**Trailer safety chain with shackle: product brief**

**Who needs it and why**
- Owners and builders of light trailers up to 1,600 kg. If the coupling fails on the road, the chain must keep the trailer tied to the towing vehicle.

**Use**
- The trailer end is bolted on once and stays there. The driver hooks and unhooks the vehicle end on every trip, without tools, in gloves, within 20 seconds.
- It must not work open in towing, and must also accept a locking wire.
- The driver should see at a glance that it is hooked up.

**Must fit**
- Drawbar: flat underside, M12 hole centred 20 to 25 mm from the end. The trailer builder supplies an M12 8.8 bolt and lock nut, tightened to 80 Nm.
- Towbar eye: 30 mm hole in 12 mm plate, with 15 mm of metal round the hole.

**Targets**
- Proof pull 7.9 kN without lasting stretch; breaking pull at least 15.7 kN, the trailer's own weight. Both apply to the whole set.
- Reach from drawbar bolt to towbar eye, pulled straight: 400 to 520 mm. Shorter binds in turns; longer drags on the road.
- Mass: at most 0.8 kg.
- Rating mark 4177-16, permanent, repeated at least every 200 mm along the chain. Space on the shackle for its own rating.
- Outdoors all year, with road salt and stone chips.

**Business**
- 100,000 sets a year.
- Works cost: at most €5 a set.

**Maker**
- A chain and lifting-tackle firm with forging, machining, welding, wire and sheet working, heat treatment and surface finishing, and the usual suppliers of castings, fasteners, wire rope and webbing.

**Design reasoning**

**What the pull does**

The set hangs slack all its life and is then loaded once, hard. I size every piece in the line for 7.9 kN without yielding and 15.7 kN without breaking. The two ends differ: one is bolted and forgotten, the other is handled on every trip.

A shackle at both ends would be the simple layout. But a second shackle adds two forgings to the cost and about 130 g to the set, where a 25 g fitting will do. So the trailer end is the chain's own first link, bolted flat under the drawbar through a stepped washer.

**A link that takes an M12 bolt**

The bolt fixes the link's width. An M12 needs a 13.5 mm bore, and a sleeve round it needs some wall. With 17 mm inside the link, a 17.1 mm boss has 1.8 mm of wall. At 15 mm inside, under 1 mm would be left. I give all ten links this width, so that one set of tools makes them.

The drawbar fixes the length. Link 1 lies flat against it, so link 2 stands upright and must clear the drawbar's end. Pulled straight, link 2's end curve is centred one inside length from the bolt. With 43 mm inside and the hole 25 mm from the end, the drawbar's corner is 18 mm along and 4 mm up from that centre, or 18.4 mm away. Link 2's outer radius is 16.5 mm, so 1.9 mm remains. A 40 mm link would foul.

Now the wire. I try 8 mm, bent to a centre-line radius of 12.5 mm. Each side carries half the pull, but the crown bends. As a straight-beam sum, the crown moment at proof load is 3,950 N × 12.5 mm × 0.78 = 38.5 N·m, where 0.78 allows for the stiffness of the sides. Over a section modulus of 50.3 mm³ that is about 770 MPa.

Mild steel wire yielding at 300 MPa won't do. Its crown and sides become plastic at 4 × 25.6 N·m / 12.5 mm = 8.2 kN, hardly above proof. Going to 10 mm mild wire makes ten links weigh about 840 g by themselves. So I stay at 8 mm and use a weldable boron steel, 23MnB4, quenched and tempered to 38 HRC, with a yield of about 1,000 MPa. The same sum then gives 27 kN.

Ten links, the washer and the shackle reach 34.5 + 9 × 43 − 5.6 + 42.8 = 459 mm from the bolt to the inside of the bow. Nine would give 416 and eleven 502. Ten sits in the middle of the range.

At a million links a year, each link is bent through the one before it, closed and resistance butt welded in the middle of a straight side, where the electrodes can reach. The weld is trimmed to an 8.6 mm band. The finished chain is hardened by induction, so the welds are treated too, then proof loaded, tumbled and zinc plated.

A separate rating tag would cost a part and could be lost. Instead, links 2, 6 and 10 are stamped on the side opposite the weld, which puts a mark every 172 mm. The stamp and its anvil leave two flats 14 mm long and 7.1 mm apart, and the wire spreads to 8.4 mm. The section never falls below 49.3 mm², against 50.3 for the plain wire.

**Clamping a round wire to a flat drawbar**

An M12 head is 18 mm across flats and would only wedge into a 17 mm opening. The washer's 31 mm flange reaches 3 mm past the wire's centre line, and its 3.9 mm root radius lies on the wire.

The boss is 7.8 mm long, 0.2 mm less than the wire, so the flange clamps the link before the boss touches the drawbar. At 80 Nm the bolt pulls about 80 / (0.17 × 0.012) = 39 kN. I estimate that the boss lands at about 30 kN and shares the load from there.

The washer is cold formed from C10C. Turning it from bar would cut more than half of the metal to chips, which the cost aim doesn't allow. A straight knurl on the boss crushes to the link's width, so the washer stays put until the bolt is in.

**A shackle for gloved hands**

A bolt and nut through the shackle would need tools. A screw pin doesn't. If both ears were threaded, the pin would have to turn out 35 mm to open the jaw, which is 19 turns. I thread only the far ear. The tip then moves 12.6 mm at 1.81 mm a turn, just under seven turns, and the pin slides out through a plain 11.8 mm hole.

The jaw is 22.5 mm. The towbar eye's rim, 15 × 12 mm, is 19.2 mm across its diagonal, so it enters at any angle. The 25 mm ears pass the 30 mm hole.

The body is 42CrMo4 at 33 HRC, which yields at about 850 MPa. Taking the whole pull at the middle of the crown, with no help from the ears, the moment at 15.7 kN is 7.85 kN × 17 mm = 133 N·m. A 10.5 mm bow, with a band 0.7 mm deep on each face for the rating, becomes fully plastic at 160 N·m. A 9.5 mm bow would manage only 118.

The pin is worst off when the last link slides against the threaded ear. Counted between ear centres, the moment where the thread begins is then 91 N·m at 15.7 kN. A 7/16-14 UNC root holds 99 N·m; an M10 root would hold 77. The thread starts 2.4 mm inside the jaw, but even there the round link bears on plain shank.

The thread's lead angle is 3.3 degrees, below the friction angle, so the tightened thread locks itself under a steady load. A 5 mm hole in the head takes a locking wire.

Both pieces are drop forged, because at this volume the dies pay back and only the working faces need cutting. The body is forged lying flat. Its ear faces slope 8 degrees to leave the dies, and the seat, plain hole and thread are cut in line in one set-up. Phosphate and an orange powder coat make the shackle easy to see. The threads are masked and greased.

**Putting it together**

The links are made one through the other, and the chain is hardened, proof loaded and plated as one. The washer is pressed into link 1. Link 10 goes between the ears, and the pin is pushed through and screwed home.

**Check against the brief**

- Proof 7.9 kN: to be tested. The sums give about 770 MPa in the link's crown, 600 in the bow and 670 at the pin's thread, all below yield. The inside of the link's curve sees more than a straight-beam sum shows: about 1,010 MPa as a curved beam, at its yield. Any lasting stretch must be worked out and the wire thickened to stop it.
- Breaking 15.7 kN: not shown yet, by sum or pull test. The pin's thread is weakest, at about 17 kN, counted in bending alone and at the yield stress. Shear must be added, and the pin thickened if it uses up the 9% to spare. At the drawbar, the washer's boss presses on the bolt with only 15,700 / (12 × 7.8) = 168 MPa.
- Reach: met, 459 mm in 400 to 520.
- Mass: met, about 0.70 kg of 0.8.
- Mark spacing: met, 172 mm of 200; the characters 4177-16 aren't in the model yet. The shackle has its rating band.
- Drawbar: met for a straight pull, with 1.9 mm clearance at the 25 mm limit. An upward pull narrows the gap, and link 2 touches the corner at about 45 degrees. The steepest pull must be worked out, and the links lengthened if it goes beyond.
- Towbar eye: met, 19.2 mm into 22.5 and 25 through 30.
- Hooking within 20 seconds in gloves: to be tested; just under seven turns each way.
- Staying shut: by friction, with the wire as a second safeguard; to be tested on the road.
- Visibility: not shown. The orange coat makes the shackle easy to see, but not whether the pin is home; the shank needs another colour just under the collar, where the ear hides it once the pin is home.
- Salt and stone chips: to be tested. The masked threads depend on phosphate and grease. The 38 HRC chain must be baked after plating, against hydrogen embrittlement.
- Works cost €5: not costed. One wire size, one link tool, a cold-formed washer and a single shackle serve it.

Three weaknesses stay open. Bolted in the middle of a broad face, link 2 would be trapped, so the 25 mm limit must go into the fitting instructions. The soft washer may sink by up to 0.3 mm under the bolt, an estimate still to be tested. The bolt's head presses on it with 39,000 / 52 = 750 MPa, past its yield, so a hardened washer must go between. And the pin comes right out, so it and the shackle's body can be dropped; a lanyard must hold both.

design.py (build123d, millimetres) builds the pieces and their assembly, and ends with product, the parts list, where each made piece names the folder of its shop programs. Its other words: bodies: what moves as one, the first standing still; joins: how the copies of a body hold; joints: a tree, each at 0 in the pose drawn; holds_by: the pair that keeps a setting, or hand, or load; stops: copies that meet at the end of a range; order: each copy with the way it comes from, and how far; show: about six seconds of the product at work; stands: false if it is held, hung or bolted down; mounted: what a wall, door or bench holds; set: formed after fitting; comes_out: pulls right out; slack: loose by nature, but captive; carries: the load of its use; yearly: how many are made in a year; spec: the ratings, loads, sizes and flows of such a product.

FILE: design.py
"""Trailer safety chain: ten welded links, a mounting washer and a screw-pin D shackle."""
from math import ceil, cos, radians, tan

from build123d import *

# Links
WIRE = 8
PITCH, LINK_GAP = 43, 17  # inside length and width
BEND_R = (LINK_GAP + WIRE) / 2
SIDE = PITCH - LINK_GAP  # straight between the bends
WELD_D, WELD_W = 8.6, 4.5  # trimmed band of the butt weld
MARK_L, MARK_T, MARK_W = 14, 7.1, 8.4  # the stamp presses the wire flat and a little wider
MARKED = (1, 5, 9)  # every fourth link
PROOF_LOAD = 7900  # newtons, half of the least breaking load
CHAIN_STEEL = "bolt steel 23MnB4"  # weldable boron steel, quenched and tempered after welding
CHAIN_FINISH = "#c9c6b0 zinc steel"  # pale yellow passivation

# Mounting washer
FLANGE_D, FLANGE_T = 31, 4
BORE = 13.5  # ISO 273 medium clearance for the drawbar's M12 8.8 bolt, tightened to 80 Nm
BOSS_D = LINK_GAP + 0.1  # pressed in; a straight knurl rises 0.2 a side and crushes to the link's width
BOSS_L = WIRE - 0.2  # the flange clamps the link first; near full torque the boss lands and shares the load
SADDLE_R = WIRE / 2 - 0.1  # the flange's root lies on the wire
WASHER_X = -SIDE / 2  # the boss bears in the link's crown
WASHER_EDGE = 0.5

# Shackle body
BOW_D = 10.5
JAW = 22.5
EAR_D, EAR_T = 25, 11.5  # thickness beside the hole
EAR_RIM, EAR_DRAFT, EAR_BLEND = 5.5, 8, 7
EAR_X = (JAW + EAR_T) / 2
LEG = 31  # pin axis to the centre of the crown
BAND_DEPTH, BAND_START = 0.7, 15  # flat band round the bow
EAR_HOLE = 11.8  # plain, beside the pin's head
SEAT_D, SEAT_DEPTH = 20, 0.6  # spot face under the collar
SEAT_X = -JAW / 2 - EAR_T + SEAT_DEPTH
SHACKLE_FINISH = "#e2562a paint"  # powder coat

# Screw pin
PIN_D, PIN_L = 11.11, 46
THREAD_PITCH, THREAD_L = 25.4 / 14, 15  # 7/16-14 UNC
TIP_CHAMFER, ROOT_R = 1.2, 0.4
CENTRE_DEPTH = 2  # 60 degree centre hole in the tip
COLLAR_D, COLLAR_T = 16, 2
HEAD_L, HEAD_T = 13.5, 4.5  # as wide as the collar
HEAD_CORNER, HEAD_BLEND, HEAD_EDGE = 5, 3, 0.8
HEAD_HOLE, HEAD_HOLE_X = 5, -8  # for a spike or locking wire
PIN_OUT = -360 * ceil(PIN_L / THREAD_PITCH)  # degrees until the pin has left both ears
JAW_OPEN = -360 * ceil((PIN_L - EAR_T + SEAT_DEPTH) / THREAD_PITCH)  # and until it has left the jaw

LINK_LIES = [
    (-10, 52.3, 9.5, -12.5, -1, 23),
    (28.1, 48.3, 10.5, 0, -2.5, -28),
    (61.1, 32.3, 15.8, -34, 0.5, 112),
    (86.8, 1.9, 13.7, -67.5, 3, 43),
    (78.5, -25.7, 9.7, -153, 0, 153),
    (38.7, -35.4, 11.9, -173, 0.5, -143),
    (0.4, -29.8, 10.5, -198.5, 3.5, 153.5),
    (-24.1, -7.8, 9.9, -250, 2.5, -155),
    (-50.4, 16.7, 14.1, -204, -10.5, 148),
    (-68.8, 1.6, 14.1, -95, 0, 52.5),
]
SHACKLE_LIES = (-69.2, -9.6, 13.4, -9, 3, 9)
PIN_TURN = -17  # where the head stands when the pin is tight

UP = (0, 0, 1)
LINK_SWINGS = [
    ((8, 45, 10), UP, -12.5),
    ((42, 44, 14), (-0.43, 0.13, 1), 37),
    ((79, 20, 15), (0.29, -0.36, 1), 36.5),
    ((95, -17, 11), UP, 85.5),
    ((65, -27, 11), UP, 20),
    ((22, -44, 12), UP, 25.5),
    ((-19, -24, 10), UP, 51.5),
    ((-31, 9, 10), UP, -46),
    ((-67, 23, 16), UP, -109),
]
UNHOOK = [(-14, -10, -1), (0, -50, 0)]  # the way of a link that is still open, along its own axes


def make_link():
    """A closed oval of wire, butt welded in the middle of its +Y side."""
    with BuildPart() as link:
        with BuildLine():
            back = Line((SIDE / 2, -BEND_R), (-SIDE / 2, -BEND_R))
            crown = JernArc(back @ 1, back % 1, BEND_R, -180)
            front = Line(crown @ 1, (SIDE / 2, BEND_R))
            JernArc(front @ 1, front % 1, BEND_R, -180)
        with BuildSketch(Plane(back @ 0, z_dir=back % 0)):
            Circle(WIRE / 2)
        sweep()
        with BuildSketch():
            with Locations((0, BEND_R)):
                Trapezoid(WELD_W + WELD_D, WELD_D / 2, 45, align=(Align.CENTER, Align.MIN))
        revolve(axis=Axis((0, BEND_R, 0), (1, 0, 0)))
    return link.part


def make_marked_link():
    """A link with the stamp's flat opposite the weld."""
    with BuildPart() as link:
        add(make_link())
        with BuildSketch():
            with Locations((0, -BEND_R)):
                Trapezoid(MARK_L + MARK_W, MARK_W / 2, 45, align=(Align.CENTER, Align.MIN))
        revolve(axis=Axis((0, -BEND_R, 0), (1, 0, 0)))
        with BuildSketch(Plane.XZ.offset(BEND_R)):
            with Locations((0, MARK_T / 2)):
                Trapezoid(MARK_L + WIRE, WIRE / 2, 45, rotation=180, align=(Align.CENTER, Align.MAX))
            mirror(about=Plane.XZ)  # the anvil's flat
        extrude(amount=WIRE / 2, both=True, mode=Mode.SUBTRACT)
    return link.part


def make_mounting_washer():
    """A stepped washer: the boss centres the bolt in the link, the flange clamps the link on the drawbar."""
    with BuildPart() as washer:
        with BuildSketch(Plane.XZ) as section:
            Polygon((BORE / 2, FLANGE_T), (BORE / 2, -BOSS_L), (BOSS_D / 2, -BOSS_L),
                    (BOSS_D / 2, 0), (FLANGE_D / 2, 0), (FLANGE_D / 2, FLANGE_T), align=None)
            foot, under, top = (level.sort_by(Axis.X) for level in section.vertices().group_by(Axis.Y))
            chamfer([foot[1], under[1], *top], WASHER_EDGE)
            fillet(section.vertices().sort_by_distance(under[0])[0], SADDLE_R)
        revolve(axis=Axis.Z)
    return washer.part


def shackle_form():
    """The bow and its two ears, without holes; the pin's axis is X."""
    with BuildPart() as body:
        with BuildLine():
            leg = Line((EAR_X, 0), (EAR_X, -LEG))
            crown = JernArc(leg @ 1, leg % 1, EAR_X, -180)
            Line(crown @ 1, (-EAR_X, 0))
        with BuildSketch(Plane(leg @ 0, z_dir=leg % 0)):
            Circle(BOW_D / 2)
        sweep()
        with BuildSketch():
            with BuildLine():
                rim = CenterArc((EAR_X, EAR_D / 2 - EAR_RIM), EAR_RIM, EAR_DRAFT, 180 - 2 * EAR_DRAFT)
                slope = (rim @ 0).Y / cos(radians(EAR_DRAFT))
                Polyline(rim @ 1, rim @ 1 + (rim % 1) * slope, rim @ 0 - (rim % 0) * slope, rim @ 0)
            make_face()
            mirror(about=Plane.YZ)
        revolve(axis=Axis.X)
        fillet(body.edges(Select.NEW), EAR_BLEND)
        with BuildSketch(Plane.YZ):
            with Locations((-BAND_START + 1, BOW_D / 2 - BAND_DEPTH)):
                Trapezoid(2 * LEG, 1, 45, rotation=180, align=(Align.MIN, Align.MAX))
            mirror(about=Plane.XZ)
        extrude(amount=2 * EAR_X, both=True, mode=Mode.SUBTRACT)
    return body.part


def make_shackle_body():
    with BuildPart() as body:
        add(shackle_form())
        with BuildSketch(Plane.YZ.offset(SEAT_X)):
            Circle(SEAT_D / 2)
        extrude(amount=-EAR_T, mode=Mode.SUBTRACT)
        with BuildSketch(Plane.YZ):
            Circle(EAR_HOLE / 2)
        extrude(amount=-2 * EAR_X, mode=Mode.SUBTRACT)
        with BuildSketch(Plane.YZ):
            Circle(PIN_D / 2)  # tapped 7/16-14 UNC
        extrude(amount=2 * EAR_X, mode=Mode.SUBTRACT)
    return body.part


def pin_head():
    """The collar and the flat head that grows out of it; the collar bears at x = 0."""
    with BuildPart() as head:
        with BuildSketch() as outline:
            Rectangle(HEAD_L, COLLAR_D / 2, align=(Align.MAX, Align.MIN))
            fillet(outline.vertices().group_by(Axis.Y)[-1].sort_by(Axis.X)[0], HEAD_CORNER)
        revolve(axis=Axis.X)
        with BuildSketch() as side:
            Rectangle(COLLAR_T, 2 * COLLAR_D, align=(Align.MAX, Align.CENTER))
            Rectangle(2 * HEAD_L, HEAD_T, align=(Align.MAX, Align.CENTER))
            fillet(side.vertices().group_by(Axis.X)[1].sort_by(Axis.Y)[1:3], HEAD_BLEND)
        extrude(amount=COLLAR_D, both=True, mode=Mode.INTERSECT)
        fillet(head.edges(Select.NEW).filter_by_position(Axis.X, -HEAD_L - 1, -HEAD_EDGE), HEAD_EDGE)
    return head.part


def make_screw_pin():
    with BuildPart() as pin:
        add(pin_head())
        with BuildSketch(Plane.YZ):
            Circle(PIN_D / 2)
        extrude(amount=PIN_L)
        fillet(pin.edges().filter_by(GeomType.CIRCLE).sort_by_distance((0, 0, 0))[0], ROOT_R)
        chamfer(pin.edges().sort_by(Axis.X)[-1], TIP_CHAMFER)
        with Locations(Plane.YZ.offset(PIN_L - CENTRE_DEPTH / 2)):
            Cone(0, CENTRE_DEPTH * tan(radians(30)), CENTRE_DEPTH, mode=Mode.SUBTRACT)
        with BuildSketch(Plane.XZ):
            with Locations((HEAD_HOLE_X, 0)):
                Circle(HEAD_HOLE / 2)
        extrude(amount=HEAD_T, both=True, mode=Mode.SUBTRACT)
    return pin.part


def lying(x, y, z, heading, dip, roll):
    return Pos(x, y, z) * Rot(Z=heading) * Rot(Y=dip) * Rot(X=roll)


links = [lying(*lie) for lie in LINK_LIES]
shackle = lying(*SHACKLE_LIES)

if __name__ == "__main__":
    link, marked_link = make_link(), make_marked_link()
    assembly = Compound(children=[
        *[place * link for k, place in enumerate(links) if k not in MARKED],  # Link
        *[links[k] * marked_link for k in MARKED],  # Marked link
        links[0] * Pos(WASHER_X, 0, WIRE / 2) * make_mounting_washer(),  # Mounting washer-1
        shackle * make_shackle_body(),  # Shackle body-1
        shackle * Pos(SEAT_X, 0, 0) * Rot(X=PIN_TURN) * make_screw_pin(),  # Screw pin-1
    ])

chain = ["Link-1", "Marked link-1", "Link-2", "Link-3", "Link-4", "Marked link-2", "Link-5", "Link-6", "Link-7", "Marked link-3"]
pin_axis, pull = Plane(shackle).x_dir, -Plane(shackle).y_dir
link_joints, link_steps, taut = [], [], {}
for k, (pivot, axis, angle) in enumerate(LINK_SWINGS, 1):
    name, frame = f"link {k + 1}", Plane(links[k])
    link_joints.append({"name": name, "type": "ball", "on": f"link {k}", "moves": name, "at": pivot, "axis": axis, "slack": True})
    path = [(frame.from_local_coords(move) - frame.origin).rotate(Axis((0, 0, 0), axis), angle) for move in UNHOOK]
    link_steps.append({"put": [chain[k]], "turn": {"at": pivot, "axis": axis, "angle": angle}, "path": path})
    taut[f"{name}.turn"] = angle

product = {
    "name": "Trailer safety chain with D shackle and mounting washer",
    "yearly": 100000,
    "pieces": {
        "Link": {"folder": "link", "material": CHAIN_STEEL, "finish": CHAIN_FINISH, "set": True},
        "Marked link": {"folder": "marked_link", "material": CHAIN_STEEL, "finish": CHAIN_FINISH, "set": True},
        "Mounting washer": {"folder": "mounting_washer", "material": "cold-heading steel C10C", "finish": "zinc steel"},
        "Shackle body": {"folder": "shackle_body", "material": "alloy steel 42CrMo4", "finish": SHACKLE_FINISH,
                         "threads": [{"male": False, "d": PIN_D, "pitch": THREAD_PITCH, "from": [JAW / 2, 0, 0], "to": [JAW / 2 + EAR_T, 0, 0]}]},
        "Screw pin": {"folder": "screw_pin", "material": "alloy steel 42CrMo4", "finish": SHACKLE_FINISH,
                      "threads": [{"male": True, "d": PIN_D, "pitch": THREAD_PITCH, "from": [PIN_L - THREAD_L, 0, 0], "to": [PIN_L, 0, 0]}]},
    },
    "bodies": {"link 1": ["Link-1", "Mounting washer-1"],
               **{f"link {k}": [copy] for k, copy in enumerate(chain[1:], 2)},
               "shackle": ["Shackle body-1"], "pin": ["Screw pin-1"]},
    "joins": [["Mounting washer-1", "Link-1", "press"]],
    "joints": [
        *link_joints,
        {"name": "shackle", "type": "hinge", "on": "link 10", "moves": "shackle", "at": shackle.position, "axis": pin_axis, "slack": True},
        {"name": "pin", "type": "screw", "on": "shackle", "moves": "pin", "at": shackle.position, "axis": pin_axis,
         "pitch": THREAD_PITCH, "range": [PIN_OUT, 0], "comes_out": True,
         "holds_by": ["Screw pin-1", "Shackle body-1"]},  # tightening springs the bow, which presses collar and thread
    ],
    "stops": [{"joint": "pin", "at": 0, "between": ["Screw pin-1", "Shackle body-1"]}],
    "order": [
        {"put": ["Link-1"]},
        *link_steps,  # each is closed and welded; the chain is then hardened, proof loaded and plated as one
        {"put": ["Mounting washer-1"], "from": Plane(links[0]).z_dir, "travel": 20},
        {"put": ["Shackle body-1"], "from": pull, "travel": 40},
        {"put": ["Screw pin-1"], "from": -pin_axis, "travel": PIN_L + 5},
    ],
    "show": [
        {"move": {"pin": JAW_OPEN}, "seconds": 1.4},
        {"move": {"pin": 0}, "seconds": 1.4},
        {"move": {"shackle": -45}, "seconds": 0.7},
        {"move": {"shackle": 0, **taut}, "seconds": 2.5},
    ],
    "carries": [{"on": ["Shackle body-1"], "newtons": PROOF_LOAD, "way": pull}],
    "stands": False,
    # link 1 lies flat under the drawbar, bolted at most 25 mm from its end or edge, so that link 2 hangs clear beyond it
    "mounted": ["Mounting washer-1"],  # by the drawbar's bolt and lock nut, which are not in the set
    "spec": {"grams": 700, "loads": [{"on": "Shackle body-1", "newtons": PROOF_LOAD, "way": pull}]},
}
